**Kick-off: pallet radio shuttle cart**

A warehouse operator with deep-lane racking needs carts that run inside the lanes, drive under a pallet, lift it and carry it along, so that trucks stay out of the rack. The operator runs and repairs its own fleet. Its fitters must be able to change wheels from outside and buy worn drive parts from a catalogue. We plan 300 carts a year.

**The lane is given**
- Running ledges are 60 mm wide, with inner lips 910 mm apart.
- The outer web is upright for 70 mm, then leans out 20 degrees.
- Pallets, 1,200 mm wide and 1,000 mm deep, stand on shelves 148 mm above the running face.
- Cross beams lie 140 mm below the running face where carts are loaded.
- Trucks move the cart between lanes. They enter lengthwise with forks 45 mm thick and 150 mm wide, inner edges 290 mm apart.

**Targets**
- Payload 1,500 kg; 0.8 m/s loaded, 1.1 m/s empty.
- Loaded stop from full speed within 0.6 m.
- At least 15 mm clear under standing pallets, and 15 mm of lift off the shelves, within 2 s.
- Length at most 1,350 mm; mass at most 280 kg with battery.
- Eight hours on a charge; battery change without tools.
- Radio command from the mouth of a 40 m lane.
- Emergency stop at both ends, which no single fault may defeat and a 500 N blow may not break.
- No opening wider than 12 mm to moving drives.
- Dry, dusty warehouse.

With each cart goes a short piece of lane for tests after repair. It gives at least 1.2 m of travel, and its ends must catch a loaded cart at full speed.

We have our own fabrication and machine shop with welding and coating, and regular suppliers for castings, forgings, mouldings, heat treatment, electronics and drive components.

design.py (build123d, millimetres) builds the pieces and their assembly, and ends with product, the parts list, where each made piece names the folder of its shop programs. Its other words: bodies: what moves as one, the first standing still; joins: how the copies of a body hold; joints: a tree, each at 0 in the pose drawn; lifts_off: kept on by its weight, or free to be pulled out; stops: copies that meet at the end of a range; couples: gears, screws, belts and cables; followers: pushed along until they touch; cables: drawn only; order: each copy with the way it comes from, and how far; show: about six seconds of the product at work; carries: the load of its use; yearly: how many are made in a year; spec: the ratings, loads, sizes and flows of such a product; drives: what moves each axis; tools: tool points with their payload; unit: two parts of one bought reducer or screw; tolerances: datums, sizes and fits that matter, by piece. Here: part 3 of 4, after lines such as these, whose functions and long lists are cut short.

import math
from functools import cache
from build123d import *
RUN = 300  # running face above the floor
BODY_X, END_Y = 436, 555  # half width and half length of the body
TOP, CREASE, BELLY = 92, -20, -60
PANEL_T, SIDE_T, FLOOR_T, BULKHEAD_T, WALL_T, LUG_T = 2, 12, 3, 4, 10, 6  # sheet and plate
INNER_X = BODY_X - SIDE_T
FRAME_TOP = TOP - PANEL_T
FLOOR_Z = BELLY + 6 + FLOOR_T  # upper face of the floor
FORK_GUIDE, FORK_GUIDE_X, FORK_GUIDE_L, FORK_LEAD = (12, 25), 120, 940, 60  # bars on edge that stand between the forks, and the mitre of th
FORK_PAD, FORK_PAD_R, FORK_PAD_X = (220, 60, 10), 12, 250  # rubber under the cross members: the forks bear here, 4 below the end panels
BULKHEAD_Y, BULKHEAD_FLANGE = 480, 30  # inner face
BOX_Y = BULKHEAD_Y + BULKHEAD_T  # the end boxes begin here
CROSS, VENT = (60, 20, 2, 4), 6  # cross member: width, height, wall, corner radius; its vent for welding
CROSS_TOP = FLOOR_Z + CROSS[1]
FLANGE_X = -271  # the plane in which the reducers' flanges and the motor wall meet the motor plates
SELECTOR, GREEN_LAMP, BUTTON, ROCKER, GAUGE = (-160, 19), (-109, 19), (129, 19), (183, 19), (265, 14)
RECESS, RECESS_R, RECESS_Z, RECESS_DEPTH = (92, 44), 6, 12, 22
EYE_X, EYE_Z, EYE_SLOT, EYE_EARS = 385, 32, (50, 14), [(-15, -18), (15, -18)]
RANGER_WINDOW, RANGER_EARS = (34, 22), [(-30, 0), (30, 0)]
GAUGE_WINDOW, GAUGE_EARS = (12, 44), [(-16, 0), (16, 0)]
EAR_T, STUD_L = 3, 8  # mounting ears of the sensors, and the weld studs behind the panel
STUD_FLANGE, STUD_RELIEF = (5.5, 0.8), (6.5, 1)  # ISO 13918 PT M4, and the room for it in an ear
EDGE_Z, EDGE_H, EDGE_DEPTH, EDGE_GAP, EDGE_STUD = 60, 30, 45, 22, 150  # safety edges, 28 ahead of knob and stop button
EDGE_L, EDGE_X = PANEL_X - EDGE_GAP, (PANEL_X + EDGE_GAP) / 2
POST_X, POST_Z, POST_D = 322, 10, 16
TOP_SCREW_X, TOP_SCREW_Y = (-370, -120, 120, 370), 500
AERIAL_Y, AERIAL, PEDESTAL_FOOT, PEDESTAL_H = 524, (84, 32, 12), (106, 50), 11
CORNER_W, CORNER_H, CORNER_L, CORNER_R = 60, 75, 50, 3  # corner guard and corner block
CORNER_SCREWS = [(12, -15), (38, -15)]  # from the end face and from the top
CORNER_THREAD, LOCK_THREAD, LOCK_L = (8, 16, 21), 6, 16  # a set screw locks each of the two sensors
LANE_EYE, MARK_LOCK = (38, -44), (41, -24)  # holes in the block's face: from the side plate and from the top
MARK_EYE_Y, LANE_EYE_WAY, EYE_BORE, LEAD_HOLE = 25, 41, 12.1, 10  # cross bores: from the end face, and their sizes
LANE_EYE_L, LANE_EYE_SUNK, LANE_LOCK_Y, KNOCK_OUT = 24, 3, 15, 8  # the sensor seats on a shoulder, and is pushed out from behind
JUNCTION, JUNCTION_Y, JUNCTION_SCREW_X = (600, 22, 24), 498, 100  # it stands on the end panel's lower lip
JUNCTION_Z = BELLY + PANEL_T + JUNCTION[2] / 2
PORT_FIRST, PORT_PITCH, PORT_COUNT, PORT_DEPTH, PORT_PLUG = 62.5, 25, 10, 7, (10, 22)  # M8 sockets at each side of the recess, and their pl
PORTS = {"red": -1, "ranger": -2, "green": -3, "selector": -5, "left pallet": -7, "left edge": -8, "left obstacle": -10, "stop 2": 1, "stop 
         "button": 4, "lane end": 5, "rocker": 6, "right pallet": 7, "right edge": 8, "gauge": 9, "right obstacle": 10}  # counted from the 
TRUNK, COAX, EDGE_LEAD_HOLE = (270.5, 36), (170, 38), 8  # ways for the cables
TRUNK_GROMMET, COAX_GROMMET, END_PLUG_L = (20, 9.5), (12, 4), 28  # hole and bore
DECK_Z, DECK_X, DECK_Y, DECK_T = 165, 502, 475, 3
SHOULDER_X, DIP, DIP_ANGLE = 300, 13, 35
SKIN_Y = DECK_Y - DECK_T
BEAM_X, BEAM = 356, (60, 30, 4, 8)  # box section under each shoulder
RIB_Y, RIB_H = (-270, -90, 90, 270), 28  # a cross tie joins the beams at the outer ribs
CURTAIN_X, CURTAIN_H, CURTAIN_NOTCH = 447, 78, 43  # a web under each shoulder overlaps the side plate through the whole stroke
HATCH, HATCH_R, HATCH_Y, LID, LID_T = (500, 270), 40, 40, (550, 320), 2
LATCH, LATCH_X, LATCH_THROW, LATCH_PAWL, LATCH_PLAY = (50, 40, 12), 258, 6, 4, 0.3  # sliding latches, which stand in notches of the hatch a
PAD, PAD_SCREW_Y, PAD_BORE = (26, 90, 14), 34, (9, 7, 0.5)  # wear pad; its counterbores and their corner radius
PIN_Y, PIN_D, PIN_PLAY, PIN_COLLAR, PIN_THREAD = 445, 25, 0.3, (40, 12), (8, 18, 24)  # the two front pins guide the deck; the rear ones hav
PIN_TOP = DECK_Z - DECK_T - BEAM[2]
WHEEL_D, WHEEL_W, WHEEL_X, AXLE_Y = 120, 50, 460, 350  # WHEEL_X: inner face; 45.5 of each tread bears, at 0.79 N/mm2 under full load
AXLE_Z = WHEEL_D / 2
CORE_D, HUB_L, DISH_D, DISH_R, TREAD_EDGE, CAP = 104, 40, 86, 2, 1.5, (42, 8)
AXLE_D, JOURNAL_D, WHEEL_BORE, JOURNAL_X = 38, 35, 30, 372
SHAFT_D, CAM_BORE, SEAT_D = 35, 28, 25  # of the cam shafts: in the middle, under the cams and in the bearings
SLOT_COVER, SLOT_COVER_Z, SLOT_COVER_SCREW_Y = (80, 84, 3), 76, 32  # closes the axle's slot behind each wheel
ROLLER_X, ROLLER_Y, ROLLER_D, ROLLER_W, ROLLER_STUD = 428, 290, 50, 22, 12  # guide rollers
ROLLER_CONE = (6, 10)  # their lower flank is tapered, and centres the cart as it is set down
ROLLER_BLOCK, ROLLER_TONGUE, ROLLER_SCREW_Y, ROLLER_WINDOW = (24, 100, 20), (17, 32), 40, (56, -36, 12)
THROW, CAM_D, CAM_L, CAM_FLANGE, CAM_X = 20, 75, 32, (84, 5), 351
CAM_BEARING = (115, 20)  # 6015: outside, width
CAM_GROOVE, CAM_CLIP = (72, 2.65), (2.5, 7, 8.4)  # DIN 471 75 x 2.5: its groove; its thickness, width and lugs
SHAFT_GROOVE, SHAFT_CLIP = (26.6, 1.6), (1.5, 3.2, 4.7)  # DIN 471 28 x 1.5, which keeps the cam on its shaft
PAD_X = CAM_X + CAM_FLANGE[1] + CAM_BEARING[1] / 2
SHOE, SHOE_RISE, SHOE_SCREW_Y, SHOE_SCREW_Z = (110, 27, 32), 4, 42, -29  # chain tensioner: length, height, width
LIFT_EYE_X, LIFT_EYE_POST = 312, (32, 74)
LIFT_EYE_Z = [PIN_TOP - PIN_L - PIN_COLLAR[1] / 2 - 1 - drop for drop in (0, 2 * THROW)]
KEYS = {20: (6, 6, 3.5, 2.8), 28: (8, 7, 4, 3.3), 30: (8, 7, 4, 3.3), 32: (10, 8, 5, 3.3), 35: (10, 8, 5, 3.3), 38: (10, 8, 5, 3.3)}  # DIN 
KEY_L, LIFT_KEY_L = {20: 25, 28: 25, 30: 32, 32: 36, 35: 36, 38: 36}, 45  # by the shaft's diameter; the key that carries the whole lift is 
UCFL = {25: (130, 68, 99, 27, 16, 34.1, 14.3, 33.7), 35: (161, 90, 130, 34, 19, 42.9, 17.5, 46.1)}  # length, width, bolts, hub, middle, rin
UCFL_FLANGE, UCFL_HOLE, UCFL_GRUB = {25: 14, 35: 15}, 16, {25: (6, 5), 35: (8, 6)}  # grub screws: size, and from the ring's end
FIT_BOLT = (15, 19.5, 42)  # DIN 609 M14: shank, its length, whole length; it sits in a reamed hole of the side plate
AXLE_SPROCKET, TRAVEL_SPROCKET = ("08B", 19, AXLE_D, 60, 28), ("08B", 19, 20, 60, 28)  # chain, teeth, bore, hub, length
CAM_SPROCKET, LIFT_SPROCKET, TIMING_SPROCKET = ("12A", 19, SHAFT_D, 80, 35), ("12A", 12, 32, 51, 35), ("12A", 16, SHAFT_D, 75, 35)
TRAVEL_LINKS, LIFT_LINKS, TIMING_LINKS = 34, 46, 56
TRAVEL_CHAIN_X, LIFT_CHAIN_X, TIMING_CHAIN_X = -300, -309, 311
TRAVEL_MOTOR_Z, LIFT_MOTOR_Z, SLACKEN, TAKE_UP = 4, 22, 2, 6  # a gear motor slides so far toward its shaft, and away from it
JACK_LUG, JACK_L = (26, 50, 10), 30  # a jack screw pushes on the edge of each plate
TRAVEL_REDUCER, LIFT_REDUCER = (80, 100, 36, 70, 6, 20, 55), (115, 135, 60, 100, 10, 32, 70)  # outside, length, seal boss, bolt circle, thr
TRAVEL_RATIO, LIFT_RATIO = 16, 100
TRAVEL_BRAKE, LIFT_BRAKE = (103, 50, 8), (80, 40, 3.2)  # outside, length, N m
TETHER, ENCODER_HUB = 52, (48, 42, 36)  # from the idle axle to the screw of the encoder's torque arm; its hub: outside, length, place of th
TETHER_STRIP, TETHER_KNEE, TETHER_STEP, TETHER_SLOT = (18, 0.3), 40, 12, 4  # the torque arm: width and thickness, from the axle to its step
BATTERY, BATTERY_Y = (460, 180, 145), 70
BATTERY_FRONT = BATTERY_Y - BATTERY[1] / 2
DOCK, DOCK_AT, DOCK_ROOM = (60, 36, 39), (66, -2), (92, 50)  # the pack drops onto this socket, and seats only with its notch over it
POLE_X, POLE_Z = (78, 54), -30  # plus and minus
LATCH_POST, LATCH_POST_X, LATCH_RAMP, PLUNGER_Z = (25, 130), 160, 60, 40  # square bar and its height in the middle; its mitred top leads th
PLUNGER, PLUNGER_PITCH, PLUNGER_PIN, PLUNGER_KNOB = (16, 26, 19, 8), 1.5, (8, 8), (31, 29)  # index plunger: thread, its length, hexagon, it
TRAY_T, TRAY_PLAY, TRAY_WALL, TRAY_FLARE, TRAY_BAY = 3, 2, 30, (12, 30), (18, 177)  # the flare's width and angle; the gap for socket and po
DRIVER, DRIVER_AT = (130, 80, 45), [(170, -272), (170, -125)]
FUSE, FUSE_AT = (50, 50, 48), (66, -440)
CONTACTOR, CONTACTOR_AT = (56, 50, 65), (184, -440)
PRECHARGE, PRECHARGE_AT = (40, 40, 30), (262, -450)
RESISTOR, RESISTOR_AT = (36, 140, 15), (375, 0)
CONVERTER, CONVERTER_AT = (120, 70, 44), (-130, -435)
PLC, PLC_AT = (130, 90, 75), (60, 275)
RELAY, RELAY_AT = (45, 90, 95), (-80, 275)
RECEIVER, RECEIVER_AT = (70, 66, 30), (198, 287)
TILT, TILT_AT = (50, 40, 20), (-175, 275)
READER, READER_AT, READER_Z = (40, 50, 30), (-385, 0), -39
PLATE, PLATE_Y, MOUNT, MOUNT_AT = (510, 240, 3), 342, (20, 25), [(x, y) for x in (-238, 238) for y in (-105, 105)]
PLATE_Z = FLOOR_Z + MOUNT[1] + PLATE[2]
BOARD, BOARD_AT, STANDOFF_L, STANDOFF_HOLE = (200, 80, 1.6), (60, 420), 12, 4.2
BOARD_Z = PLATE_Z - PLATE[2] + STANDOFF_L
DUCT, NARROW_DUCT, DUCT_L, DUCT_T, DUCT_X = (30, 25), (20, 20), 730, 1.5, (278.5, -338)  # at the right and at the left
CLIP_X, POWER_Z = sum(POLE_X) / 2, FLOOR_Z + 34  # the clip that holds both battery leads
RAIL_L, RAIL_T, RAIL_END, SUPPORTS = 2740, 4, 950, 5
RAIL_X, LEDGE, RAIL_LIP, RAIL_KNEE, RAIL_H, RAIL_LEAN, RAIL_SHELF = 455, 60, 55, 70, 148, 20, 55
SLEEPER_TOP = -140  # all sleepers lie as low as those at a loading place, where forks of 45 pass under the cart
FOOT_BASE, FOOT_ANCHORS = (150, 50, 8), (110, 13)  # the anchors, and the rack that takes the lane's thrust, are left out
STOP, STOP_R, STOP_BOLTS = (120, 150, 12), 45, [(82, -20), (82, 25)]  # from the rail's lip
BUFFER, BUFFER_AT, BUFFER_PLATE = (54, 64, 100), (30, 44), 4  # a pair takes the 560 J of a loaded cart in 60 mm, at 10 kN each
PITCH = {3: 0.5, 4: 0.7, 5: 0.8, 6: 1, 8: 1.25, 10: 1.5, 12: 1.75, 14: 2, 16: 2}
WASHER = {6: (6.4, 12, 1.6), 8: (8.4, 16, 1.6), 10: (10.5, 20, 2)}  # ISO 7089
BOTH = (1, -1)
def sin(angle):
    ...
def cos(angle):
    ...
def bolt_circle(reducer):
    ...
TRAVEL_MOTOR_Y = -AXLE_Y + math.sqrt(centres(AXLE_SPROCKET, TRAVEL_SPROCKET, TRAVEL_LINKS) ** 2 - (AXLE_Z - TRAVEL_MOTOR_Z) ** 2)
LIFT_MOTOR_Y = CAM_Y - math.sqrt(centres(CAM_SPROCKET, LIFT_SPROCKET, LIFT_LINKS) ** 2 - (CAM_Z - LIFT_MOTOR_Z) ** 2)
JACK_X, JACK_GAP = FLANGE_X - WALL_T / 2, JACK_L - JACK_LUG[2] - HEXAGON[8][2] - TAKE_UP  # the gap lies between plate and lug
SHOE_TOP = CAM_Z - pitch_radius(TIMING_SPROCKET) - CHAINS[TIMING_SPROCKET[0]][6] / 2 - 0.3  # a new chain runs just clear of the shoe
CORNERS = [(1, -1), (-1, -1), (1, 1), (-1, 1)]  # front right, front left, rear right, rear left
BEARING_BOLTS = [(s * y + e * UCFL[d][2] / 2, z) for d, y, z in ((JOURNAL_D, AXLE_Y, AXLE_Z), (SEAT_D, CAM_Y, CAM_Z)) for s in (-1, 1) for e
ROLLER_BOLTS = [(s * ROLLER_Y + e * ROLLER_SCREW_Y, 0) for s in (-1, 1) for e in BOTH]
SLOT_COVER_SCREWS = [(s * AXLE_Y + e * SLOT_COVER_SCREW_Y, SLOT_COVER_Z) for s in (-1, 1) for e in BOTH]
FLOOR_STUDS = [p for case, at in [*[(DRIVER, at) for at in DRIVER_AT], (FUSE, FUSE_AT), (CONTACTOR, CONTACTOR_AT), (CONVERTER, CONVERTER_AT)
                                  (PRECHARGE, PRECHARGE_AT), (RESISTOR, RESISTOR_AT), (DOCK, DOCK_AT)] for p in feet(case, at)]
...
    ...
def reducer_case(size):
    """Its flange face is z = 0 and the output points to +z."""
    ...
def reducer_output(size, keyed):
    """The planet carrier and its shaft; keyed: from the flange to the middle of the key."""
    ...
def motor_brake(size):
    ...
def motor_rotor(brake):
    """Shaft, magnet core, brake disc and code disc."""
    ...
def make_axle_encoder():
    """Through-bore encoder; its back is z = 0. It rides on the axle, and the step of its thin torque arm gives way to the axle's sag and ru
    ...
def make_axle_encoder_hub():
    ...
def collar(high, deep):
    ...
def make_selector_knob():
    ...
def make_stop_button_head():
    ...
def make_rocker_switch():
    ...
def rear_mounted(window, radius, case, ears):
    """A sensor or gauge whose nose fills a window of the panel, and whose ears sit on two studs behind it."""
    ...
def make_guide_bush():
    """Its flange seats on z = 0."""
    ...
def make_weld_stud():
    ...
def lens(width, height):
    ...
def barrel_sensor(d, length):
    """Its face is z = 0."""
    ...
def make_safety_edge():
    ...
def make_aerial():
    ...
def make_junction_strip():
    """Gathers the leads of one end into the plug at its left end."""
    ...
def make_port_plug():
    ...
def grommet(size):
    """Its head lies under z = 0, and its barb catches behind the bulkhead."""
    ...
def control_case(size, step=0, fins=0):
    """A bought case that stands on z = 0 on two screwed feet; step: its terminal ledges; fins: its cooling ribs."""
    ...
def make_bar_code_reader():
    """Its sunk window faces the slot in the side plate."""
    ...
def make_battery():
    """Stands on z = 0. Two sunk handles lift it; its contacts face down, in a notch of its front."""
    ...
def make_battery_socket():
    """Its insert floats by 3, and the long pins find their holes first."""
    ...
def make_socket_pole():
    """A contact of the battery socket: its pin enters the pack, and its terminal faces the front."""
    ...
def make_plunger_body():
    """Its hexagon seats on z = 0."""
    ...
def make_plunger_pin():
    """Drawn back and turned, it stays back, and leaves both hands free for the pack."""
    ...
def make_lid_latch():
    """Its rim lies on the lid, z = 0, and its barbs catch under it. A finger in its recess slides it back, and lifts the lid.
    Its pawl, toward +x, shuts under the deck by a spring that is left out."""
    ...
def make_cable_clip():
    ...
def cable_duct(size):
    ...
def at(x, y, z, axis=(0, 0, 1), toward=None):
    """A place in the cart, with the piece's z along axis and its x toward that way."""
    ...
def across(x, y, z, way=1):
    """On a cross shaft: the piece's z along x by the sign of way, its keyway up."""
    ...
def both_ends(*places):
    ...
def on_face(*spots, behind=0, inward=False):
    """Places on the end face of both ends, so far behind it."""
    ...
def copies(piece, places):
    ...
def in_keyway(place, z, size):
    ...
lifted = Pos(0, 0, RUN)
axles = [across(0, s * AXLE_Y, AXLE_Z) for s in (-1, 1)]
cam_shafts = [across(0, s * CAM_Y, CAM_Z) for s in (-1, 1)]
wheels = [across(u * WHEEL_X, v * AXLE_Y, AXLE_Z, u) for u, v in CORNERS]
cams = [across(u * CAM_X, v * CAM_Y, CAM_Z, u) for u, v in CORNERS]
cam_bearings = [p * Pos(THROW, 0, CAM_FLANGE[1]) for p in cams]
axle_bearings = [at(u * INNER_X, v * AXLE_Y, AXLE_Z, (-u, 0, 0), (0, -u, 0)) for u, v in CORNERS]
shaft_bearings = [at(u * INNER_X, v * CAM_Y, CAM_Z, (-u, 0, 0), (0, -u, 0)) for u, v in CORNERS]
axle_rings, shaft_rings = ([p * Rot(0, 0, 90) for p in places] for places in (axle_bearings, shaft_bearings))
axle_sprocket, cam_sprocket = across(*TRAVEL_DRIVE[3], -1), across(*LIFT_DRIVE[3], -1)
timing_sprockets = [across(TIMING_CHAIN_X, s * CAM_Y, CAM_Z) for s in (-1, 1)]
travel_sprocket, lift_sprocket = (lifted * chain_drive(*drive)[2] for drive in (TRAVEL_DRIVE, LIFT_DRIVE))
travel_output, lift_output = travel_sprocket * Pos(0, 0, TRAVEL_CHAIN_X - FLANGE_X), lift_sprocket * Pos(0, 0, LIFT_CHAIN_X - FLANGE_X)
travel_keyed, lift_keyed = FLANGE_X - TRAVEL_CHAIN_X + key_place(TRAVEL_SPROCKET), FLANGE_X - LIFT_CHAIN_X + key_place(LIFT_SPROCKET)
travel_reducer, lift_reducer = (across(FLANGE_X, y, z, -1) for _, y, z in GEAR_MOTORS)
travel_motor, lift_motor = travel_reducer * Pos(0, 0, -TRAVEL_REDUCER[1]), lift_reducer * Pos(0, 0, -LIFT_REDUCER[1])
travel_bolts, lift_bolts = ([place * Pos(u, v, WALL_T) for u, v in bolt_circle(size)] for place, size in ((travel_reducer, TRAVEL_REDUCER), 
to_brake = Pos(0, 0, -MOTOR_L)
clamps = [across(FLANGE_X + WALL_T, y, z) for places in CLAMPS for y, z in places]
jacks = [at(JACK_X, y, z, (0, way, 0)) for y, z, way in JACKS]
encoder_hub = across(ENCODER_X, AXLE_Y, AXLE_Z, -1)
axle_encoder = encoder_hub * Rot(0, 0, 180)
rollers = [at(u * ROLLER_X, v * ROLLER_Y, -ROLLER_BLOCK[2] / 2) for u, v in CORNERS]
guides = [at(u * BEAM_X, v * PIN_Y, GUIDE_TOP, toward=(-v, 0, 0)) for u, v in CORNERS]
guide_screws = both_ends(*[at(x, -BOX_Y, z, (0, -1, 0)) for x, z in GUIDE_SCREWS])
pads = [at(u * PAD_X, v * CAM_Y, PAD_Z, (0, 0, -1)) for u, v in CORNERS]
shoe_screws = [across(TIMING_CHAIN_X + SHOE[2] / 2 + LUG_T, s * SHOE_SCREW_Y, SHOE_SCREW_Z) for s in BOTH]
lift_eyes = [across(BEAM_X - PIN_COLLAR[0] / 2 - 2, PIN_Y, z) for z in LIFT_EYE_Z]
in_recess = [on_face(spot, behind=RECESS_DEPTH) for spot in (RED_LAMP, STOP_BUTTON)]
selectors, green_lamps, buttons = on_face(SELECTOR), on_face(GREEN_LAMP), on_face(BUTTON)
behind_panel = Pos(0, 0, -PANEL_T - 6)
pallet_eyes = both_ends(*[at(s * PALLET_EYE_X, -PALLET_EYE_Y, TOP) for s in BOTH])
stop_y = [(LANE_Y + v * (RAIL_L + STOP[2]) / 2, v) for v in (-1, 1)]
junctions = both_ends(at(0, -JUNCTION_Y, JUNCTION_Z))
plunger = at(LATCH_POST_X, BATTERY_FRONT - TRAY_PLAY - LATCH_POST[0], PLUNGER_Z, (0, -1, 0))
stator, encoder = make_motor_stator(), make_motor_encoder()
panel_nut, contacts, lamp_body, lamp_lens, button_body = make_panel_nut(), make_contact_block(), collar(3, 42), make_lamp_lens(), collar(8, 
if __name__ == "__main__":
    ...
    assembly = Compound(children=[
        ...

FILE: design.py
        *copies(hex_bolt(12, 25), [at(s * (RAIL_X + x), y + v * STOP[2] / 2, z, (0, v, 0)) for y, v in stop_y for s in BOTH for x, z in STOP_BOLTS]),  # End stop bolt
        *copies(make_buffer(), [at(s * (RAIL_X + BUFFER_AT[0]), y - v * STOP[2] / 2, BUFFER_AT[1], (0, -v, 0)) for y, v in stop_y for s in BOTH]),  # Buffer
        # The welded frame
        at(0, 0, FLOOR_Z) * make_floor(),  # Floor-1
        *copies(make_side_plate(), both_ends(at(INNER_X, 0, 0))),  # Side plate
        *copies(make_bulkhead(), both_ends(at(0, -BULKHEAD_Y, 0))),  # Bulkhead
        *copies(make_cross_member(), [at(0, s * AXLE_Y, FLOOR_Z + CROSS[1] / 2) for s in (-1, 1)]),  # Cross member
        *copies(make_fork_guide(), both_ends(at(FORK_GUIDE_X, 0, FLOOR_Z - FLOOR_T - FORK_GUIDE[1] / 2))),  # Fork guide
        *copies(make_fork_pad(), [at(u * FORK_PAD_X, v * AXLE_Y, FLOOR_Z - FLOOR_T - FORK_PAD[2]) for u, v in CORNERS]),  # Fork pad
        at(FLANGE_X, 0, 0) * make_motor_wall(),  # Motor wall-1
        *copies(make_jack_lug(), [p * Pos(0, 0, JACK_GAP + JACK_LUG[2] / 2) for p in jacks]),  # Jack lug
        at(0, BATTERY_Y, FLOOR_Z) * make_battery_tray(),  # Battery tray-1
        at(LATCH_POST_X, BATTERY_FRONT - TRAY_PLAY - LATCH_POST[0] / 2, FLOOR_Z) * make_latch_post(),  # Latch post-1
        at(TIMING_CHAIN_X + SHOE[2] / 2, 0, FLOOR_Z) * make_tensioner_lug(),  # Tensioner lug-1
        at(LIFT_EYE_X, PIN_Y, FLOOR_Z) * make_sensor_post(),  # Sensor post-1
        # Running gear
        axles[0] * make_drive_axle(),  # Drive axle-1
        axles[1] * make_idle_axle(),  # Idle axle-1
        *copies(flange_bearing_housing(JOURNAL_D), axle_bearings),  # Axle bearing housing
        *copies(flange_bearing_ring(JOURNAL_D), axle_rings),  # Axle bearing inner ring
        *copies(make_slot_cover(), [at(u * BODY_X, v * AXLE_Y, SLOT_COVER_Z, (u, 0, 0), (0, u, 0)) for u in BOTH for v in (-1, 1)]),  # Slot cover
        *copies(button_screw(5, 10), [across(u * (BODY_X + SLOT_COVER[2]), y, z, u) for u in BOTH for y, z in SLOT_COVER_SCREWS]),  # Slot cover screw, thread lock
        *copies(make_wheel_core(), wheels),  # Wheel core
        *copies(make_wheel_tread(), wheels),  # Wheel tread
        *copies(make_wheel_cap(), [p * Pos(0, 0, HUB_L + CAP[1]) for p in wheels]),  # Wheel cap
        *copies(sunk_screw(25), [p * Pos(0, 0, HUB_L + CAP[1]) for p in wheels]),  # Wheel screw, thread lock
        *copies(parallel_key(WHEEL_BORE), [in_keyway(p, WHEEL_KEY_X - WHEEL_X, WHEEL_BORE) for p in wheels]),  # Wheel key
        *copies(make_roller_block(), [at(u * INNER_X, v * ROLLER_Y, 0, toward=(u, 0, 0)) for u, v in CORNERS]),  # Roller block
        *copies(cap_screw(8, 35), [across(u * (INNER_X - ROLLER_BLOCK[0]), y, z, -u) for u in BOTH for y, z in ROLLER_BOLTS]),  # Roller block screw
        *copies(turned((0, -ROLLER_W - 1), (10, -ROLLER_W - 1), (10, 0), (6, 0), (6, 18), (0, 18)), rollers),  # Guide roller stud
        *copies(turned((10.05, -ROLLER_W - 1), (ROLLER_D / 2 - ROLLER_CONE[0], -ROLLER_W - 1), (ROLLER_D / 2, ROLLER_CONE[1] - ROLLER_W - 1), (ROLLER_D / 2, -2),
                       (ROLLER_D / 2 - 1, -1), (10.05, -1)), rollers),  # Guide roller
        axle_encoder * make_axle_encoder(),  # Axle encoder-1
        encoder_hub * make_axle_encoder_hub(),  # Axle encoder hub-1
        axle_encoder * Pos(0, TETHER, TETHER_STRIP[1] - TETHER_STEP) * button_screw(5, 10),  # Encoder screw, thread lock-1
        # Travel drive
        at(FLANGE_X, TRAVEL_MOTOR_Y, TRAVEL_MOTOR_Z) * make_travel_motor_plate(),  # Travel motor plate-1
        travel_reducer * reducer_case(TRAVEL_REDUCER),  # Travel reducer-1
        travel_output * reducer_output(TRAVEL_REDUCER, travel_keyed),  # Travel reducer output-1
        travel_motor * stator,  # Travel motor stator-1
        travel_motor * motor_rotor(TRAVEL_BRAKE),  # Travel motor rotor-1
        travel_motor * to_brake * motor_brake(TRAVEL_BRAKE),  # Travel motor brake-1
        travel_motor * to_brake * Pos(0, 0, -TRAVEL_BRAKE[1]) * encoder,  # Travel motor encoder-1
        *copies(cap_screw(6, 20), [p * Pos(0, 0, WASHER[6][2]) for p in travel_bolts]),  # Travel reducer screw, thread lock
        *copies(ring(*WASHER[6]), travel_bolts + shoe_screws),  # Washer M6
        in_keyway(travel_output, travel_keyed, TRAVEL_REDUCER[5]) * parallel_key(TRAVEL_REDUCER[5]),  # Travel reducer key-1
        travel_sprocket * sprocket(TRAVEL_SPROCKET),  # Travel sprocket-1
        axle_sprocket * sprocket(AXLE_SPROCKET),  # Axle sprocket-1
        lifted * chain_drive(*TRAVEL_DRIVE)[0] * roller_chain(TRAVEL_DRIVE),  # Travel chain-1
        # Lift drive
        at(FLANGE_X, LIFT_MOTOR_Y, LIFT_MOTOR_Z) * make_lift_motor_plate(),  # Lift motor plate-1
        lift_reducer * reducer_case(LIFT_REDUCER),  # Lift reducer-1
        lift_output * reducer_output(LIFT_REDUCER, lift_keyed),  # Lift reducer output-1
        lift_motor * stator,  # Lift motor stator-1
        lift_motor * motor_rotor(LIFT_BRAKE),  # Lift motor rotor-1
        lift_motor * to_brake * motor_brake(LIFT_BRAKE),  # Lift motor brake-1
        lift_motor * to_brake * Pos(0, 0, -LIFT_BRAKE[1]) * encoder,  # Lift motor encoder-1
        *copies(cap_screw(10, 30), [p * Pos(0, 0, WASHER[10][2]) for p in lift_bolts]),  # Lift reducer screw, thread lock
        *copies(ring(*WASHER[10]), lift_bolts + clamps),  # Washer M10
        *copies(cap_screw(10, 25), [p * Pos(0, 0, WASHER[10][2]) for p in clamps]),  # Clamping screw
        *copies(hex_bolt(8, JACK_L), [p * Pos(0, 0, JACK_L) for p in jacks]),  # Jack screw
        *copies(nut(8), [p * Pos(0, 0, JACK_GAP + JACK_LUG[2]) for p in jacks]),  # Jack nut
        lift_sprocket * sprocket(LIFT_SPROCKET),  # Lift sprocket-1
        cam_sprocket * sprocket(CAM_SPROCKET),  # Cam shaft sprocket-1
        *copies(sprocket(TIMING_SPROCKET), timing_sprockets),  # Timing sprocket
        lifted * chain_drive(*LIFT_DRIVE)[0] * roller_chain(LIFT_DRIVE),  # Lift chain-1
        lifted * chain_drive(*TIMING_DRIVE)[0] * roller_chain(TIMING_DRIVE),  # Timing chain-1
        at(TIMING_CHAIN_X, 0, SHOE_TOP) * make_tensioner_shoe(),  # Tensioner shoe-1
        *copies(cap_screw(6, 25), [p * Pos(0, 0, WASHER[6][2]) for p in shoe_screws]),  # Tensioner screw
        cam_shafts[0] * make_front_cam_shaft(),  # Front cam shaft-1
        cam_shafts[1] * make_rear_cam_shaft(),  # Rear cam shaft-1
        *copies(flange_bearing_housing(SEAT_D), shaft_bearings),  # Shaft bearing housing
        *copies(flange_bearing_ring(SEAT_D), shaft_rings),  # Shaft bearing inner ring
        *copies(make_cam(), cams),  # Cam
        *copies(parallel_key(CAM_BORE), [in_keyway(p, CAM_L / 2, CAM_BORE) for p in cams]),  # Cam key
        *copies(ring(CAM_D, 88, CAM_BEARING[1]), cam_bearings),  # Cam bearing inner ring
        *copies(ring(88.1, *CAM_BEARING), cam_bearings),  # Cam bearing outer ring
        *copies(circlip(CAM_GROOVE, CAM_CLIP), [p * Pos(0, 0, CAM_BEARING[1] + 0.1) * Rot(0, 0, 90) for p in cam_bearings]),  # Cam circlip
        *copies(parallel_key(SHAFT_D), [in_keyway(axles[0], AXLE_KEY_X, AXLE_D), *[in_keyway(p, TIMING_KEY_X, SHAFT_D) for p in cam_shafts],
                                        in_keyway(lift_output, lift_keyed, LIFT_REDUCER[5])]),  # Sprocket key
        in_keyway(cam_shafts[1], LIFT_KEY_X, SHAFT_D) * parallel_key(SHAFT_D, LIFT_KEY_L),  # Lift key-1
        *copies(circlip(SHAFT_GROOVE, SHAFT_CLIP), [p * Pos(0, 0, CAM_L + 0.1) * Rot(0, 0, -90) for p in cams]),  # Shaft circlip
        *copies(set_screw(6, 8), [p * sprocket_screw_place(size) * Pos(0, 0, 8) for p, size in ((axle_sprocket, AXLE_SPROCKET), *[(p, TIMING_SPROCKET) for p in timing_sprockets],
                                  (cam_sprocket, CAM_SPROCKET), (lift_sprocket, LIFT_SPROCKET), (travel_sprocket, TRAVEL_SPROCKET))]),  # Sprocket set screw, thread lock

        *copies(set_screw(6, 6), [*[p * g * Pos(0, 0, 6) for p in shaft_rings for g in grub_places(SEAT_D)],
                                  encoder_hub * Location((AXLE_D / 2 + 6, 0, ENCODER_HUB[2]), (0, 90, 0))]),  # Grub screw, thread lock
        *copies(set_screw(8, 8), [p * g * Pos(0, 0, 8) for p in axle_rings for g in grub_places(JOURNAL_D)]),  # Axle grub screw, thread lock
        *copies(make_fit_bolt(), [across(u * BODY_X, y, z, u) for u in BOTH for y, z in BEARING_BOLTS]),  # Bearing bolt
        *copies(nut(14), [across(u * (INNER_X - UCFL_FLANGE[JOURNAL_D if z == AXLE_Z else SEAT_D]), y, z, -u) for u in BOTH for y, z in BEARING_BOLTS]),  # Bearing nut
        # Deck and its guides
        at(0, 0, DECK_Z) * make_deck_skin(),  # Deck skin-1
        *copies(make_deck_apron(), both_ends(at(0, -SKIN_Y, DECK_Z))),  # Deck apron
        *copies(make_deck_beam(), both_ends(at(BEAM_X, 0, DECK_Z - DECK_T - BEAM[1] / 2))),  # Deck beam
        *copies(make_deck_tie(), both_ends(at(0, RIB_Y[0], DECK_Z - DIP - DECK_T - CROSS[1] / 2))),  # Deck tie
        *copies(make_deck_rib(), both_ends(*[at(BEAM_X + BEAM[0] / 2, y, DECK_Z - DECK_T) for y in RIB_Y])),  # Deck rib
        *copies(make_deck_curtain(), both_ends(at(CURTAIN_X, 0, DECK_Z - DECK_T))),  # Deck curtain
        *copies(make_grip_mat(), both_ends(at(PAD_X, 0, DECK_Z))),  # Grip mat
        at(0, HATCH_Y, DECK_Z - DIP) * make_battery_lid(),  # Battery lid-1
        *copies(make_lid_latch(), [at(s * LATCH_X, HATCH_Y, DECK_Z - DIP + LID_T, toward=(s, 0, 0)) for s in BOTH]),  # Lid latch
        *copies(make_wear_pad(), pads),  # Wear pad
        *copies(cap_screw(4, 12), [p * Pos(0, s * PAD_SCREW_Y, -PAD_BORE[1]) for p in pads for s in BOTH]),  # Wear pad screw, thread lock
        *copies(make_guide_pin(), [at(u * BEAM_X, v * PIN_Y, PIN_TOP) for u, v in CORNERS]),  # Guide pin
        *copies(make_guide_pin_screw(), [at(u * BEAM_X, v * PIN_Y, PIN_TOP + BEAM[2]) for u, v in CORNERS]),  # Guide pin screw, thread lock
        *copies(make_guide_block(), guides),  # Guide block
        *copies(make_guide_bush(), guides[:2]),  # Guide bush
        *copies(ring(*WASHER[8]), guide_screws),  # Washer M8
        *copies(cap_screw(8, 20), [p * Pos(0, 0, WASHER[8][2]) for p in guide_screws]),  # Guide block screw
        *copies(barrel_sensor(12, 42), lift_eyes),  # Lift sensor
        *copies(nut(12, 17, 4), [across(x, PIN_Y, z) for x in (LIFT_EYE_X - 4, LIFT_EYE_X + LUG_T) for z in LIFT_EYE_Z]),  # Lift sensor nut
        # Both ends
        *copies(make_end_panel(), both_ends(at(0, -END_Y, 0))),  # End panel
        *copies(make_panel_post(), on_face(*[(s * POST_X, POST_Z) for s in BOTH], behind=END_Y - BOX_Y)),  # Panel post
        *copies(button_screw(6, 12), on_face(*[(s * POST_X, POST_Z) for s in BOTH])),  # Panel face screw
        *copies(button_screw(4, 8), both_ends(*[at(x, -TOP_SCREW_Y, TOP) for x in TOP_SCREW_X])),  # Panel top screw
        *copies(make_corner_guard(), both_ends(at(-BODY_X, -END_Y, TOP))),  # Corner guard
        *copies(make_corner_block(), both_ends(at(BODY_X, -END_Y, TOP))),  # Corner block
        *copies(cap_screw(8, 25), both_ends(*[across(s * INNER_X, y - END_Y, TOP + z, -s) for s in BOTH for y, z in CORNER_SCREWS])),  # Corner screw
        *copies(barrel_sensor(12, LANE_EYE_L), on_face((BODY_X + LANE_EYE[0], TOP + LANE_EYE[1]), behind=LANE_EYE_SUNK)),  # Lane end sensor
        *copies(barrel_sensor(12, 42), both_ends(across(BODY_X + CORNER_W - 1, MARK_EYE_Y - END_Y, TOP + MARK_LOCK[1]))),  # Rail mark sensor
        *copies(set_screw(LOCK_THREAD, LOCK_L), both_ends(at(BODY_X + MARK_LOCK[0], MARK_EYE_Y - 6 - LOCK_L - END_Y, TOP + MARK_LOCK[1], (0, -1, 0)),
                                                          across(BODY_X + LANE_EYE[0] + 6 + LOCK_L, LANE_LOCK_Y - END_Y, TOP + LANE_EYE[1]))),  # Sensor set screw
        *copies(make_weld_stud(), on_face(*PANEL_STUDS, behind=PANEL_T, inward=True)),  # Panel stud
        *copies(lock_nut(4), on_face(*PANEL_STUDS, behind=PANEL_T + EAR_T, inward=True)),  # Stud nut
        *copies(make_safety_edge(), on_face(*[(s * EDGE_X, EDGE_Z) for s in BOTH])),  # Safety edge
        *copies(lock_nut(4), on_face(*EDGE_STUDS, behind=PANEL_T, inward=True)),  # Safety edge nut
        *copies(make_button_recess(), on_face((0, RECESS_Z), behind=PANEL_T)),  # Button recess
        *copies(collar(11, 13), in_recess[1]),  # Stop button body
        *copies(make_stop_button_head(), in_recess[1]),  # Stop button head
        *copies(panel_nut, [p * behind_panel for p in in_recess[1]]),  # Stop button nut
        *copies(contacts, in_recess[1]),  # Stop button contacts
        *copies(lamp_body, in_recess[0]),  # Red lamp body
        *copies(lamp_lens, in_recess[0]),  # Red lamp lens
        *copies(panel_nut, [p * behind_panel for p in in_recess[0]]),  # Red lamp nut
        *copies(lamp_body, green_lamps),  # Green lamp body
        *copies(lamp_lens, green_lamps),  # Green lamp lens
        *copies(panel_nut, [p * behind_panel for p in green_lamps]),  # Green lamp nut
        *copies(button_body, selectors),  # Selector body
        *copies(make_selector_knob(), selectors),  # Selector knob
        *copies(panel_nut, [p * behind_panel for p in selectors]),  # Selector nut
        *copies(contacts, selectors),  # Selector contacts
        *copies(button_body, buttons),  # Reset button body
        *copies(turned((0, 8), (11, 8), (11, 9), (10, 10), (0, 10)), buttons),  # Reset button cap
        *copies(panel_nut, [p * behind_panel for p in buttons]),  # Reset button nut
        *copies(contacts, buttons),  # Reset button contacts
        *copies(make_rocker_switch(), on_face(ROCKER)),  # Rocker switch
        *copies(rear_mounted(GAUGE_WINDOW, 2, (18, 50, 24), GAUGE_EARS), on_face(GAUGE)),  # Charge gauge
        *copies(rear_mounted(EYE_SLOT, 6, (54, 20, 24), EYE_EARS), on_face(*[(s * EYE_X, EYE_Z) for s in BOTH])),  # Obstacle sensor
        *copies(lens(20, 10), on_face(*[(s * (EYE_X + 11), EYE_Z) for s in BOTH])),  # Obstacle sensor lens
        *copies(rear_mounted(RANGER_WINDOW, 3, (42, 28, 20), RANGER_EARS), on_face((0, EDGE_Z))),  # Distance sensor
        *copies(lens(17, 19), on_face((7, EDGE_Z))),  # Distance sensor red lens
        *copies(lens(13, 19), on_face((-9, EDGE_Z))),  # Distance sensor clear lens
        *copies(turned((0, -42), (3, -42), (3, -38), (9, -38), (9, 0), (11.5, 0), (11.5, 1), (10.5, 2), (0, 2)), pallet_eyes),  # Pallet sensor
        *copies(nut(18, 24, 4), [p * Pos(0, 0, -PANEL_T - 4) for p in pallet_eyes]),  # Pallet sensor nut
        *copies(make_aerial_pedestal(), both_ends(at(0, -AERIAL_Y, TOP))),  # Aerial pedestal
        *copies(make_aerial(), both_ends(at(0, -AERIAL_Y, TOP + PEDESTAL_H))),  # Aerial
        *copies(nut(12, 17, 4), both_ends(at(0, -AERIAL_Y, FRAME_TOP - 4))),  # Aerial nut
        *copies(make_junction_strip(), junctions),  # Junction strip
        *copies(button_screw(4, 8), both_ends(*[at(s * JUNCTION_SCREW_X, -JUNCTION_Y, BELLY, (0, 0, -1)) for s in BOTH])),  # Junction screw
        *copies(make_port_plug(), [p * Pos(PORT_X[k], 0, JUNCTION[2] / 2) for p in junctions for k in PORTS.values()]),  # Port plug
        *copies(turned((0, -6), (8, -6), (8, 0), (9.25, 0), (9.25, END_PLUG_L - 10), (6.5, END_PLUG_L), (0, END_PLUG_L)), both_ends(across(-JUNCTION[0] / 2, -JUNCTION_Y, JUNCTION_Z, -1))),  # End plug
        *copies(grommet(COAX_GROMMET), both_ends(at(COAX[0], -BOX_Y, COAX[1], (0, 1, 0)))),  # Grommet
        *copies(grommet(TRUNK_GROMMET), both_ends(at(TRUNK[0], -BOX_Y, TRUNK[1], (0, 1, 0)))),  # Trunk grommet
        # Supply and controls
        at(0, BATTERY_Y, FLOOR_Z + TRAY_T) * make_battery(),  # Battery-1
        at(*DOCK_AT, FLOOR_Z) * make_battery_socket(),  # Battery socket-1
        *copies(make_socket_pole(), [at(x, DOCK_AT[1], FLOOR_Z) for x in POLE_X]),  # Battery socket pole
        plunger * make_plunger_body(),  # Battery latch body-1
        plunger * make_plunger_pin(),  # Battery latch pin-1
        *copies(control_case(DRIVER, fins=10), [at(*p, FLOOR_Z) for p in DRIVER_AT]),  # Servo driver
        at(*FUSE_AT, FLOOR_Z) * control_case(FUSE),  # Main fuse-1
        at(*CONTACTOR_AT, FLOOR_Z) * control_case(CONTACTOR, step=12),  # Main contactor-1
        at(*PRECHARGE_AT, FLOOR_Z) * control_case(PRECHARGE),  # Precharge module-1
        at(*RESISTOR_AT, FLOOR_Z) * control_case(RESISTOR),  # Braking resistor-1
        at(*CONVERTER_AT, FLOOR_Z) * control_case(CONVERTER, fins=11),  # Converter-1
        at(*READER_AT, FLOOR_Z) * make_bar_code_reader(),  # Bar code reader-1
        *copies(clinch_stud(4, 12), [*[at(x, y, FLOOR_Z - FLOOR_T) for x, y in FLOOR_STUDS], *[at(x, PLATE_Y + y, PLATE_Z - PLATE[2]) for x, y in PLATE_STUDS]]),  # Case stud
        *copies(lock_nut(4), [*[at(x, y, FLOOR_Z + EAR_T) for x, y in FLOOR_STUDS], *[at(x, PLATE_Y + y, PLATE_Z + EAR_T) for x, y in PLATE_STUDS]]),  # Case nut
        *copies(clinch_stud(6, 8), [at(x, PLATE_Y + y, FLOOR_Z - FLOOR_T) for x, y in MOUNT_AT]),  # Mount stud
        *copies(turned((0, 6), (3, 6), (3, 0), (MOUNT[0] / 2, 0), (MOUNT[0] / 2, MOUNT[1]), (3, MOUNT[1]), (3, MOUNT[1] - 6), (0, MOUNT[1] - 6)), [at(x, PLATE_Y + y, FLOOR_Z) for x, y in MOUNT_AT]),  # Rubber mount
        at(0, PLATE_Y, PLATE_Z) * make_control_plate(),  # Control plate-1
        *copies(button_screw(6, 8), [at(x, PLATE_Y + y, PLATE_Z) for x, y in MOUNT_AT]),  # Control plate screw, thread lock
        at(*PLC_AT, PLATE_Z) * control_case(PLC, step=16),  # PLC-1
        at(*RELAY_AT, PLATE_Z) * control_case(RELAY, step=16),  # Safety relay-1
        at(*RECEIVER_AT, PLATE_Z) * control_case(RECEIVER),  # Radio receiver-1
        at(*TILT_AT, PLATE_Z) * control_case(TILT),  # Tilt sensor-1
        *copies(ring(3, STANDOFF_HOLE, STANDOFF_L), [at(x, PLATE_Y + y, PLATE_Z - PLATE[2]) for x, y in PLATE_STANDOFFS]),  # Board standoff
        at(*BOARD_AT, BOARD_Z) * make_interface_board(),  # Interface board-1
        *copies(button_screw(3, 8), [at(x, PLATE_Y + y, BOARD_Z + BOARD[2]) for x, y in PLATE_STANDOFFS]),  # Board screw
        at(DUCT_X[0], 0, CROSS_TOP) * cable_duct(DUCT),  # Cable duct-1
        at(DUCT_X[1], 0, CROSS_TOP) * cable_duct(NARROW_DUCT),  # Narrow cable duct-1
        at(CLIP_X, -AXLE_Y, CROSS_TOP) * make_cable_clip(),  # Cable clip-1
        *copies(tapping_screw(), [*[at(x, s * AXLE_Y, CROSS_TOP + DUCT_T) for x in DUCT_X for s in BOTH], at(CLIP_X, -AXLE_Y, CROSS_TOP + EAR_T)]),  # Duct screw
    ])


# ================================================================ The product

def n(name, *numbers):
    """Copies of a piece by their numbers, which may be ranges."""
    return [f"{name}-{k}" for item in numbers for k in (item if isinstance(item, range) else [item])]


def upto(name, count):
    return n(name, range(1, count + 1))


def share(name, each, k):
    """The k-th lot, from 0, of so many copies."""
    return n(name, range(each * k + 1, each * k + each + 1))


def made(name, material, finish):
    return {name: {"folder": name.lower().replace(" ", "_"), "material": material, "finish": finish}}


def bought(name, what, material, finish, grams, *threads):
    return {name: {"bought": what, "material": material, "finish": finish, "grams": grams, **({"threads": list(threads)} if threads else {})}}


def thread(male, d, start, end, pitch=None):
    """start and end: points, or heights on the piece's z axis."""
    start, end = ([0, 0, p] if isinstance(p, (int, float)) else list(p) for p in (start, end))
    return {"male": male, "d": d, "pitch": pitch or PITCH[d], "from": start, "to": end}


def radial_thread(place, length, size=6):
    return thread(False, size, (place * Pos(0, 0, length)).position, place.position)


def gear_motor(axis, size, ratio, brake, case_grams, output_grams, brake_grams):
    what = f"planetary gear motor: brushless servo 48 V 750 W 2.4 N m 3000 rpm with encoder and 24 V {brake[2]} N m spring brake, planetary reducer {ratio}:1"
    return {**bought(f"{axis} reducer", what, "steel", "dark grey paint", case_grams, *[thread(False, size[4], (u, v, 0), (u, v, -2 * size[4])) for u, v in bolt_circle(size)]),
            **bought(f"{axis} reducer output", what, "alloy steel 42CrMo4", "bright steel", output_grams),
            **bought(f"{axis} motor stator", what, "aluminium and electrical steel", "black paint", 2100),
            **bought(f"{axis} motor rotor", what, "steel", "bright steel", 950),
            **bought(f"{axis} motor brake", what, "steel", "aluminium", brake_grams),
            **bought(f"{axis} motor encoder", what, "PA6-GF30", "#b02820 plastic", 160)}


def bought_sprocket(name, size, grams):
    what = f"sprocket {size[0]}-1, {size[1]} teeth, bore {size[2]}, keyway {KEYS[size[2]][0]}"
    return bought(name, what, "steel C45", "steel", grams, radial_thread(sprocket_screw_place(size), size[3] / 2 - sprocket_screw_place(size).position.X))


def flange_bearing(name, code, bore, housing_grams, ring_grams):
    what = f"two-bolt flange ball bearing {code}, bore {bore}, sealed"
    return {**bought(f"{name} housing", what, "cast iron", "green paint", housing_grams),
            **bought(f"{name} inner ring", what, "bearing steel 100Cr6", "bright steel", ring_grams, *[radial_thread(p, (UCFL[bore][7] - bore) / 2, UCFL_GRUB[bore][0]) for p in grub_places(bore)])}


def panel_device(name, what, body_finish, deep, front, front_finish, contacts=True):
    return {**bought(f"{name} body", what, "PA6", body_finish, 14, thread(True, 22, -0.5, -deep, 1.5)),
            **bought(f"{name} {front}", what, "PC", front_finish, 8),
            **bought(f"{name} nut", what, "PA6", "black plastic", 3, thread(False, 22, 0, 6, 1.5)),
            **(bought(f"{name} contacts", what, "PA6", "grey plastic", 28) if contacts else {})}


STEEL, STRONG_STEEL, GREY, ORANGE = "mild steel S235", "structural steel S355", "#cfd0c6 paint", "#e2562b paint"
RACK_ORANGE, IVORY = "#ee6a10 paint", "#e9e8da paint"
ROLLER = "guide roller 50 x 22 with a tapered lower flank, polyurethane on sealed ball bearings, with M12 stud"
BATTERY_SOCKET = "floating blind-mate battery socket 48 V 120 A, two poles and CAN, with guide pins"
INDEX_PLUNGER = "index plunger M16x1.5, pin 8, travel 8, with rest position"
CAM_BALL_BEARING = "ball bearing 6015-2RS, 75 x 115 x 20"
AXLE_ENCODER = "through-bore incremental encoder 24 V, 1024 pulses, bore 38, with flexible stainless tether"
OBSTACLE_SENSOR, DISTANCE_SENSOR = "photoelectric sensor 24 V with background suppression", "laser time-of-flight distance sensor 24 V, 2.5 m, beam raised 4 degrees"
STANDARD = {"Foot nut": "ISO4032 M16", "Rail screw": "ISO7380 M8x12", "End stop bolt": "ISO4017 M12x25", "Wheel screw, thread lock": "ISO10642 M10x25", "Roller block screw": "ISO4762 M8x35",
            "Encoder screw, thread lock": "ISO7380 M5x10", "Slot cover screw, thread lock": "ISO7380 M5x10", "Washer M6": "ISO7089 M6", "Washer M8": "ISO7089 M8", "Washer M10": "ISO7089 M10",
            "Travel reducer screw, thread lock": "ISO4762 M6x20", "Lift reducer screw, thread lock": "ISO4762 M10x30",
            # The motor plates grip the wall on faces that are kept free of powder: their screws are tightened to 50 N m once the jack screw has set the chain.
            "Clamping screw": "ISO4762 M10x25", "Jack screw": "ISO4017 M8x30", "Jack nut": "ISO4032 M8",
            "Tensioner screw": "ISO4762 M6x25", "Sprocket set screw, thread lock": "ISO4026 M6x8", "Grub screw, thread lock": "ISO4026 M6x6", "Axle grub screw, thread lock": "ISO4026 M8x8",
            # The bearing nuts, at 130 N m, and the screws of roller blocks, guide blocks, corners, sensors and junction strips take medium thread lock too; those of the panels go in dry.
            "Bearing nut": "ISO4032 M14", "Wear pad screw, thread lock": "ISO4762 M4x12", "Guide block screw": "ISO4762 M8x20",
            "Panel face screw": "ISO7380 M6x12", "Panel top screw": "ISO7380 M4x8", "Corner screw": "ISO4762 M8x25", "Sensor set screw": "ISO4026 M6x16",
            "Stud nut": "ISO10511 M4", "Safety edge nut": "ISO10511 M4", "Junction screw": "ISO7380 M4x8", "Case stud": "STUD M4x12", "Case nut": "ISO10511 M4", "Mount stud": "STUD M6x8",
            "Control plate screw, thread lock": "ISO7380 M6x8", "Board standoff": "STANDOFF M3x12", "Board screw": "ISO7380 M3x8", "Duct screw": "TAPPING 4.2x9.5"}

PIECES = {
    **made("Sleeper", STEEL, RACK_ORANGE), **made("Rail bracket", STEEL, RACK_ORANGE), **made("Rail cleat", STEEL, RACK_ORANGE), **made("Web cleat", STEEL, RACK_ORANGE),
    **made("End stop", STRONG_STEEL, RACK_ORANGE),
    **made("Rail", STRONG_STEEL, "zinc steel"),
    **{k: v for name in ("Floor", "Side plate", "Bulkhead", "Cross member", "Fork guide", "Motor wall", "Jack lug", "Battery tray", "Latch post", "Tensioner lug", "Sensor post", "Panel post")
       for k, v in made(name, STEEL, GREY).items()},
    **made("Travel motor plate", STEEL, "zinc steel"), **made("Lift motor plate", STEEL, "zinc steel"), **made("Fork pad", "rubber NBR", "black rubber"),
    **{k: v for name in ("Deck skin", "Deck apron", "Deck beam", "Deck tie", "Deck rib", "Deck curtain") for k, v in made(name, STRONG_STEEL, ORANGE).items()}, **made("Battery lid", STEEL, ORANGE),
    **{k: v for name in ("Drive axle", "Idle axle", "Front cam shaft", "Rear cam shaft") for k, v in made(name, "alloy steel 42CrMo4", "nickel").items()},
    **made("End panel", "steel DC01", GREY),
    **made("Corner guard", "aluminium 6061-T6", IVORY), **made("Corner block", "aluminium 6061-T6", IVORY),
    **made("Button recess", "PA6-GF30", "#3a3d3f plastic"), **made("Aerial pedestal", "PC-ABS", "#d6dbe0 plastic"),
    **made("Grip mat", "rubber NBR", "#2c2f33 rubber"), **made("Wear pad", "case-hardening steel 16MnCr5", "blackened steel"),
    **made("Guide pin", "steel C45", "nickel"), **made("Guide block", "aluminium 6061-T6", "aluminium"),
    **made("Wheel core", "steel C45", "zinc steel"), **made("Wheel cap", "free-cutting steel 11SMnPb30", "zinc steel"),
    **made("Wheel tread", "TPU", "#2b3028 plastic"),
    **made("Cam", "steel C45", "blackened steel"), **made("Roller block", STEEL, "zinc steel"), **made("Tensioner shoe", "acetal (POM)", "white plastic"),
    **made("Slot cover", "galvanised steel DX51D", "zinc steel"), **made("Control plate", "galvanised steel DX51D", "zinc steel"), **made("Interface board", "FR4", "green"),
    **{name: {"bought": what, **({} if what.startswith(("ISO4762", "ISO4026")) else {"finish": "zinc steel"})} for name, what in STANDARD.items()},
    **bought("Panel stud", "capacitor-discharge weld stud ISO 13918 PT M4 x 8", STEEL, "steel", 1, thread(True, 4, STUD_FLANGE[1], STUD_L)),
    **bought("Bearing bolt", "hexagon fit bolt DIN 609 M14 x 42, class 8.8, shank 15 k6", "steel", "zinc steel", 78, thread(True, 14, -FIT_BOLT[1], -FIT_BOLT[2])),
    **bought("Guide pin screw, thread lock", "flanged button head screw ISO 7380-2 M8 x 16", "steel", "zinc steel", 10, thread(True, 8, 0, -16)),
    **bought("Levelling foot", "levelling foot M16 x 170 on an anchor plate 150 x 50", "steel", "zinc steel", 760, thread(True, 16, 2 * FOOT_BASE[2], RUN + SLEEPER_TOP + 25)),
    **bought("Buffer", "cellular polyurethane buffer 54 x 64 x 100, 300 J, with steel base and face plate and stud M10 x 12", "cellular polyurethane foam", "black rubber", 370, thread(True, 10, 0, -STOP[2])),
    **flange_bearing("Axle bearing", "UCFL207", JOURNAL_D, 1034, 216), **flange_bearing("Shaft bearing", "UCFL205", SEAT_D, 540, 100),
    **bought("Guide roller stud", ROLLER, "steel", "bright steel", 75, thread(True, 12, 0, 18)), **bought("Guide roller", ROLLER, "polyurethane on steel", "#2b3028 plastic", 120),
    **bought("Cam bearing inner ring", CAM_BALL_BEARING, "bearing steel 100Cr6", "bright steel", 230), **bought("Cam bearing outer ring", CAM_BALL_BEARING, "bearing steel 100Cr6", "bright steel", 420),
    **bought("Cam circlip", "shaft circlip DIN 471 75 x 2.5, groove 72 x 2.65", "spring steel", "blackened spring steel", 25),
    **bought("Shaft circlip", "shaft circlip DIN 471 28 x 1.5, groove 26.6 x 1.6", "spring steel", "blackened spring steel", 3),
    **bought("Wheel key", "parallel key DIN6885 A 8 x 7 x 32", "steel C45", "bright steel", 13), **bought("Cam key", "parallel key DIN6885 A 8 x 7 x 25", "steel C45", "bright steel", 10),
    **bought("Lift key", "parallel key DIN6885 A 10 x 8 x 45", "steel C45", "bright steel", 27),
    **bought("Sprocket key", "parallel key DIN6885 A 10 x 8 x 36", "steel C45", "bright steel", 21), **bought("Travel reducer key", "parallel key DIN6885 A 6 x 6 x 25", "steel C45", "bright steel", 7),
    **bought("Guide bush", "flanged sintered bush 25 x 32 x 25, flange 39 x 3.5", "sintered bronze, oil-soaked", "bronze", 61),
    **gear_motor("Travel", TRAVEL_REDUCER, TRAVEL_RATIO, TRAVEL_BRAKE, 2300, 500, 1930), **gear_motor("Lift", LIFT_REDUCER, LIFT_RATIO, LIFT_BRAKE, 6600, 1900, 800),
    **bought_sprocket("Travel sprocket", TRAVEL_SPROCKET, 630), **bought_sprocket("Axle sprocket", AXLE_SPROCKET, 450), **bought_sprocket("Lift sprocket", LIFT_SPROCKET, 520),
    **bought_sprocket("Cam shaft sprocket", CAM_SPROCKET, 1520), **bought_sprocket("Timing sprocket", TIMING_SPROCKET, 1140),
    **bought("Travel chain", f"roller chain 08B-1, simplex, {TRAVEL_LINKS} pitches", "steel", "grey steel", 300),
    **bought("Lift chain", f"roller chain 12A-1, simplex, {LIFT_LINKS} pitches", "steel", "grey steel", 1310),
    **bought("Timing chain", f"roller chain 12A-1, simplex, {TIMING_LINKS} pitches", "steel", "grey steel", 1600),
    **bought("Axle encoder", AXLE_ENCODER, "aluminium", "#2d5fa8 paint", 260),
    **bought("Axle encoder hub", AXLE_ENCODER, "stainless steel 304", "bright steel", 190, thread(False, 6, (ENCODER_HUB[0] / 2, 0, ENCODER_HUB[2]), (AXLE_D / 2, 0, ENCODER_HUB[2]))),
    **bought("Lift sensor", "inductive proximity sensor M12, 24 V, 4 mm", "brass", "nickel", 25, thread(True, 12, -1, -42, 1)),
    **bought("Lift sensor nut", "thin nut M12 x 1", "brass", "nickel", 4, thread(False, 12, 0, 4, 1)),
    **bought("Lane end sensor", "photoelectric sensor, short smooth barrel 12, 24 V", "brass", "#1e2a20 plastic", 14),
    **bought("Rail mark sensor", "photoelectric sensor, smooth barrel 12, 24 V", "brass", "black plastic", 22),
    **bought("Pallet sensor", "photoelectric sensor M18, flush, 24 V, with background suppression", "PBT", "#5a1512 plastic", 25, thread(True, 18, 0, -38, 1)),
    **bought("Pallet sensor nut", "thin nut M18 x 1", "PA6", "black plastic", 2, thread(False, 18, 0, 4, 1)),
    **bought("Obstacle sensor", OBSTACLE_SENSOR, "PBT", "black plastic", 45), **bought("Obstacle sensor lens", OBSTACLE_SENSOR, "acrylic", "#9c3a1c plastic", 1),
    **bought("Distance sensor", DISTANCE_SENSOR, "PBT", "black plastic", 50), **bought("Distance sensor red lens", DISTANCE_SENSOR, "acrylic", "#e01e46 plastic", 1),
    **bought("Distance sensor clear lens", DISTANCE_SENSOR, "acrylic", "#cfe3dc plastic", 1),
    **bought("Safety edge", "safety contact edge 30 x 45 on an aluminium carrier, 24 V, 4 mm to switch and 24 mm of overtravel, two M4 studs", "aluminium and EPDM", "#dcd23c plastic", 340,
             *[thread(True, 4, (s * EDGE_STUD, 0, 0), (s * EDGE_STUD, 0, -8)) for s in BOTH]),
    **panel_device("Stop button", "mushroom emergency stop switch for a 22 mm hole, head 40, two break contacts, 24 V", "black plastic", 13, "head", "#d8141c plastic"),
    **panel_device("Red lamp", "red LED indicator with buzzer for a 22 mm hole, 24 V", "black plastic", 27, "lens", "#e0181c plastic", False),
    **panel_device("Green lamp", "green LED indicator for a 22 mm hole, 24 V", "white plastic", 27, "lens", "#5cf04a plastic", False),
    **panel_device("Selector", "two-position selector switch for a 22 mm hole, two contacts, 24 V", "white plastic", 13, "knob", "black plastic"),
    **panel_device("Reset button", "flush push button switch for a 22 mm hole, 24 V", "chrome", 13, "cap", "#6b3a2e plastic"),
    **bought("Rocker switch", "rectangular rocker switch 32 x 25, cut-out 30.2 x 22.2, momentary, centre off, 24 V 16 A", "PA6", "black plastic", 14),
    **bought("Charge gauge", "LED bar charge gauge, 24 V", "ABS", "#7d5a50 plastic", 25),
    **bought("Aerial", "flat aerial 433 MHz, M12 stud", "ASA", "black plastic", 55, thread(True, 12, 0, -PEDESTAL_H - PANEL_T - 9, 1)),
    **bought("Aerial nut", "thin nut M12 x 1", "brass", "nickel", 4, thread(False, 12, 0, 4, 1)),
    **bought("Junction strip", "passive sensor distribution strip, 20 ports M8, 24 V 4 A", "PBT", "#3c4650 plastic", 390, thread(False, 16, (-JUNCTION[0] / 2, 0, 0), (7 - JUNCTION[0] / 2, 0, 0), 0.75),
             *[thread(False, 8, (x, 0, JUNCTION[2] / 2), (x, 0, JUNCTION[2] / 2 - PORT_DEPTH), 1) for x in PORT_X.values()],
             *[thread(False, 4, (s * JUNCTION_SCREW_X, 0, -JUNCTION[2] / 2), (s * JUNCTION_SCREW_X, 0, 8 - JUNCTION[2] / 2)) for s in BOTH]),
    **bought("Port plug", "keyed circular plug M8, 4 pins, straight", "brass and TPU", "black plastic", 5, thread(True, 8, 0, 1 - PORT_DEPTH, 1)),
    **bought("End plug", "keyed circular plug M16, 24 pins", "brass", "nickel", 35, thread(True, 16, 0, -6, 0.75)),
    **bought("Grommet", "slit push-in rubber grommet, hole 12, bore 4, for 4 mm plate", "rubber NBR", "black rubber", 1),
    **bought("Trunk grommet", "slit push-in rubber grommet, hole 20, bore 9.5, for 4 mm plate", "rubber NBR", "black rubber", 3),
    **bought("Battery", "drop-in lithium iron phosphate battery 48 V 40 Ah with protection board, thermistor and charge counter on CAN", "steel case", "#27407a paint", 17000),
    **bought("Battery socket", BATTERY_SOCKET, "PA6", "#30343a plastic", 80), **bought("Battery socket pole", BATTERY_SOCKET, "brass", "brass", 30),
    **bought("Battery latch body", INDEX_PLUNGER, "zinc steel", "zinc steel", 35, thread(True, PLUNGER[0], -1, -PLUNGER[1], PLUNGER_PITCH)),
    **bought("Battery latch pin", INDEX_PLUNGER, "steel pin, blackened, with a PA6 knob", "black plastic", 35),
    **bought("Servo driver", "brushless servo driver 48 V, 25 A, 60 A peak, CAN, with 24 V logic supply, two-channel safe torque off and brake chopper", "aluminium", "#22252a paint", 620),
    **bought("Braking resistor", "aluminium-clad braking resistor 2.2 ohm, 100 W, 2 kJ pulse", "aluminium", "aluminium", 160),
    **bought("Precharge module", "precharge module 48 V: relay with 24 V coil and 22 ohm resistor", "PA6", "#44484c plastic", 70),
    **bought("Main fuse", "fuse holder with 63 A fuse, 5 A branch fuse and return bar, 48 V", "PA6", "#c9412f plastic", 160),
    **bought("Main contactor", "two-pole DC contactor 48 V 80 A with mirror contact, coil 24 V 5 W", "PA6", "#d8d8d0 plastic", 420),
    **bought("Converter", "DC-DC converter 48 V to 24 V, 120 W, with remote on-off input", "aluminium", "aluminium", 480),
    **bought("PLC", "compact PLC 24 V 10 W, 28 inputs, 12 outputs, CAN and RS-485", "PC-ABS", "#56646e plastic", 520),
    **bought("Safety relay", "configurable two-channel safety relay 24 V 3 W for stop buttons and contact edges, with monitored reset, contactor feedback and speed and direction monitor", "PA6", "#f0c814 plastic", 290),
    **bought("Radio receiver", "radio remote receiver 433 MHz, 24 V 2 W, RS-485, two aerial sockets", "ABS", "#e6e6e0 plastic", 140),
    **bought("Tilt sensor", "two-axis tilt sensor 24 V, CAN", "aluminium", "#d07018 paint", 90),
    **bought("Bar code reader", "fixed bar code reader 24 V 3 W, RS-485", "zinc", "#2d5fa8 paint", 170),
    **bought("Rubber mount", "anti-vibration mount 20 x 25 M6, two tapped holes", "rubber NR and steel", "black rubber", 20, thread(False, 6, 0, 6), thread(False, 6, MOUNT[1], MOUNT[1] - 6)),
    **bought("Lid latch", "snap-in sliding slam latch with finger recess, for 2 mm sheet and a 3 mm frame", "acetal (POM)", "black plastic", 16),
    **bought("Cable clip", "twin clip for two 7 mm cables, one screw", "PA6", "black plastic", 7),
    **bought("Cable duct", "slotted cable duct 30 x 25", "PVC", "#8d949a plastic", 110), **bought("Narrow cable duct", "slotted cable duct 20 x 20", "PVC", "#8d949a plastic", 80),
}


# ---- Bodies

def axle_body(k):
    return [copy for name in ("Wheel core", "Wheel tread", "Wheel cap", "Wheel screw, thread lock", "Wheel key", "Axle bearing inner ring") for copy in share(name, 2, k)] + share("Axle grub screw, thread lock", 4, k)


def cam_shaft_body(k):
    return ([copy for name in ("Cam", "Cam key", "Shaft circlip", "Cam bearing inner ring", "Cam circlip", "Shaft bearing inner ring") for copy in share(name, 2, k)]
            + share("Grub screw, thread lock", 4, k) + n("Timing sprocket", k + 1) + n("Sprocket key", k + 2) + n("Sprocket set screw, thread lock", k + 2))


DECK_WELDMENT = ["Deck skin-1", *upto("Deck apron", 2), *upto("Deck beam", 2), *upto("Deck tie", 2), *upto("Deck rib", 8), *upto("Deck curtain", 2)]

MOVING = {
    "drive axle": ["Drive axle-1", "Axle sprocket-1", "Sprocket key-1", "Sprocket set screw, thread lock-1", *axle_body(0)],
    "idle axle": ["Idle axle-1", "Axle encoder hub-1", "Grub screw, thread lock-9", *axle_body(1)],
    "travel output": ["Travel reducer output-1", "Travel sprocket-1", "Travel reducer key-1", "Sprocket set screw, thread lock-6"],
    "travel rotor": ["Travel motor rotor-1"],
    "front cam shaft": ["Front cam shaft-1", *cam_shaft_body(0)],
    "rear cam shaft": ["Rear cam shaft-1", "Cam shaft sprocket-1", "Lift key-1", "Sprocket set screw, thread lock-4", *cam_shaft_body(1)],
    "lift output": ["Lift reducer output-1", "Lift sprocket-1", "Sprocket key-4", "Sprocket set screw, thread lock-5"],
    "lift rotor": ["Lift motor rotor-1"],
    "deck": [*DECK_WELDMENT, *upto("Grip mat", 2), "Battery lid-1", *upto("Lid latch", 2),
             *upto("Wear pad", 4), *upto("Wear pad screw, thread lock", 8), *upto("Guide pin", 4), *upto("Guide pin screw, thread lock", 4)],
    "battery latch": ["Battery latch pin-1"],
    **{f"cam roller {k}": n("Cam bearing outer ring", k) for k in range(1, 5)},
    **{f"guide roller {k}": n("Guide roller", k) for k in range(1, 5)},
}


# ---- Order of assembly

UP, DOWN = [0, 0, 1], [0, 0, -1]
CASE_STUDS = upto("Case stud", len(FLOOR_STUDS) + len(PLATE_STUDS))
ON_FLOOR, ON_PLATE = CASE_STUDS[:len(FLOOR_STUDS)], CASE_STUDS[len(FLOOR_STUDS):]


def put(names, way=None, travel=40):
    names = [names] if isinstance(names, str) else names
    return {"put": names, **({"from": list(way), "travel": travel} if way else {})}


def group(name, *steps):
    return {"group": name, "steps": list(steps)}


def side(u):
    return [u, 0, 0]


def grub_steps(name):
    """The inner rings of four flange bearings are locked once their housings are bolted."""
    return [put(f"{name}-{2 * c + k + 1}", (0, u * sin(turn), cos(turn)), 12) for c, (u, _) in enumerate(CORNERS) for k, turn in enumerate((-60, 60))]


def sprocket_steps(name, number, u, travel, way=UP):
    return [put(name, side(u), travel), put(f"Sprocket set screw, thread lock-{number}", way, 30)]


def bearing_step(name, k, travel):
    """The bearing stays free on its journal, where it slides inward, flush with the shaft's end, to pass between the side plates of a narrow frame."""
    return put([f"{name} housing-{k}", f"{name} inner ring-{k}"], side(CORNERS[k - 1][0]), travel)


def lane_steps():
    steps = []
    for k in range(SUPPORTS):
        steps += [group(f"lane support {k + 1}", put(f"Sleeper-{k + 1}"), put(share("Rail bracket", 2, k), UP), put(share("Rail cleat", 2, k), UP, 100), put(share("Web cleat", 2, k), UP, 100),
                        group(f"right foot {k + 1}", put(f"Levelling foot-{2 * k + 1}"), put(f"Foot nut-{2 * k + 1}", UP, 100)), put(f"@right foot {k + 1}", DOWN, 90),
                        group(f"left foot {k + 1}", put(f"Levelling foot-{2 * k + 2}"), put(f"Foot nut-{2 * k + 2}", UP, 100)), put(f"@left foot {k + 1}", DOWN, 90),
                        {"put": share("Foot nut", 2, k + SUPPORTS), "path": [[0, 0, 27], [0, 40 if 2 * k + 1 >= SUPPORTS else -40, 0]]}),
                  put(f"@lane support {k + 1}", UP, 100)]
    for k, u in enumerate(BOTH):
        steps += [put(f"Rail-{k + 1}", UP, 220), put(share("Rail screw", SUPPORTS, k), side(-u)), put(share("Rail screw", SUPPORTS, k + 2), (-u * cos(RAIL_LEAN), 0, sin(RAIL_LEAN)))]
    for k, v in enumerate((-1, 1)):
        steps += [step for c in (2 * k + 1, 2 * k + 2) for step in (group(f"stop {c}", put(f"End stop-{c}"), put(f"Buffer-{c}", (0, -v, 0))), put(f"@stop {c}", (0, v, 0), 130))]
        steps += [put(share("End stop bolt", 4, k), (0, v, 0))]
    return steps
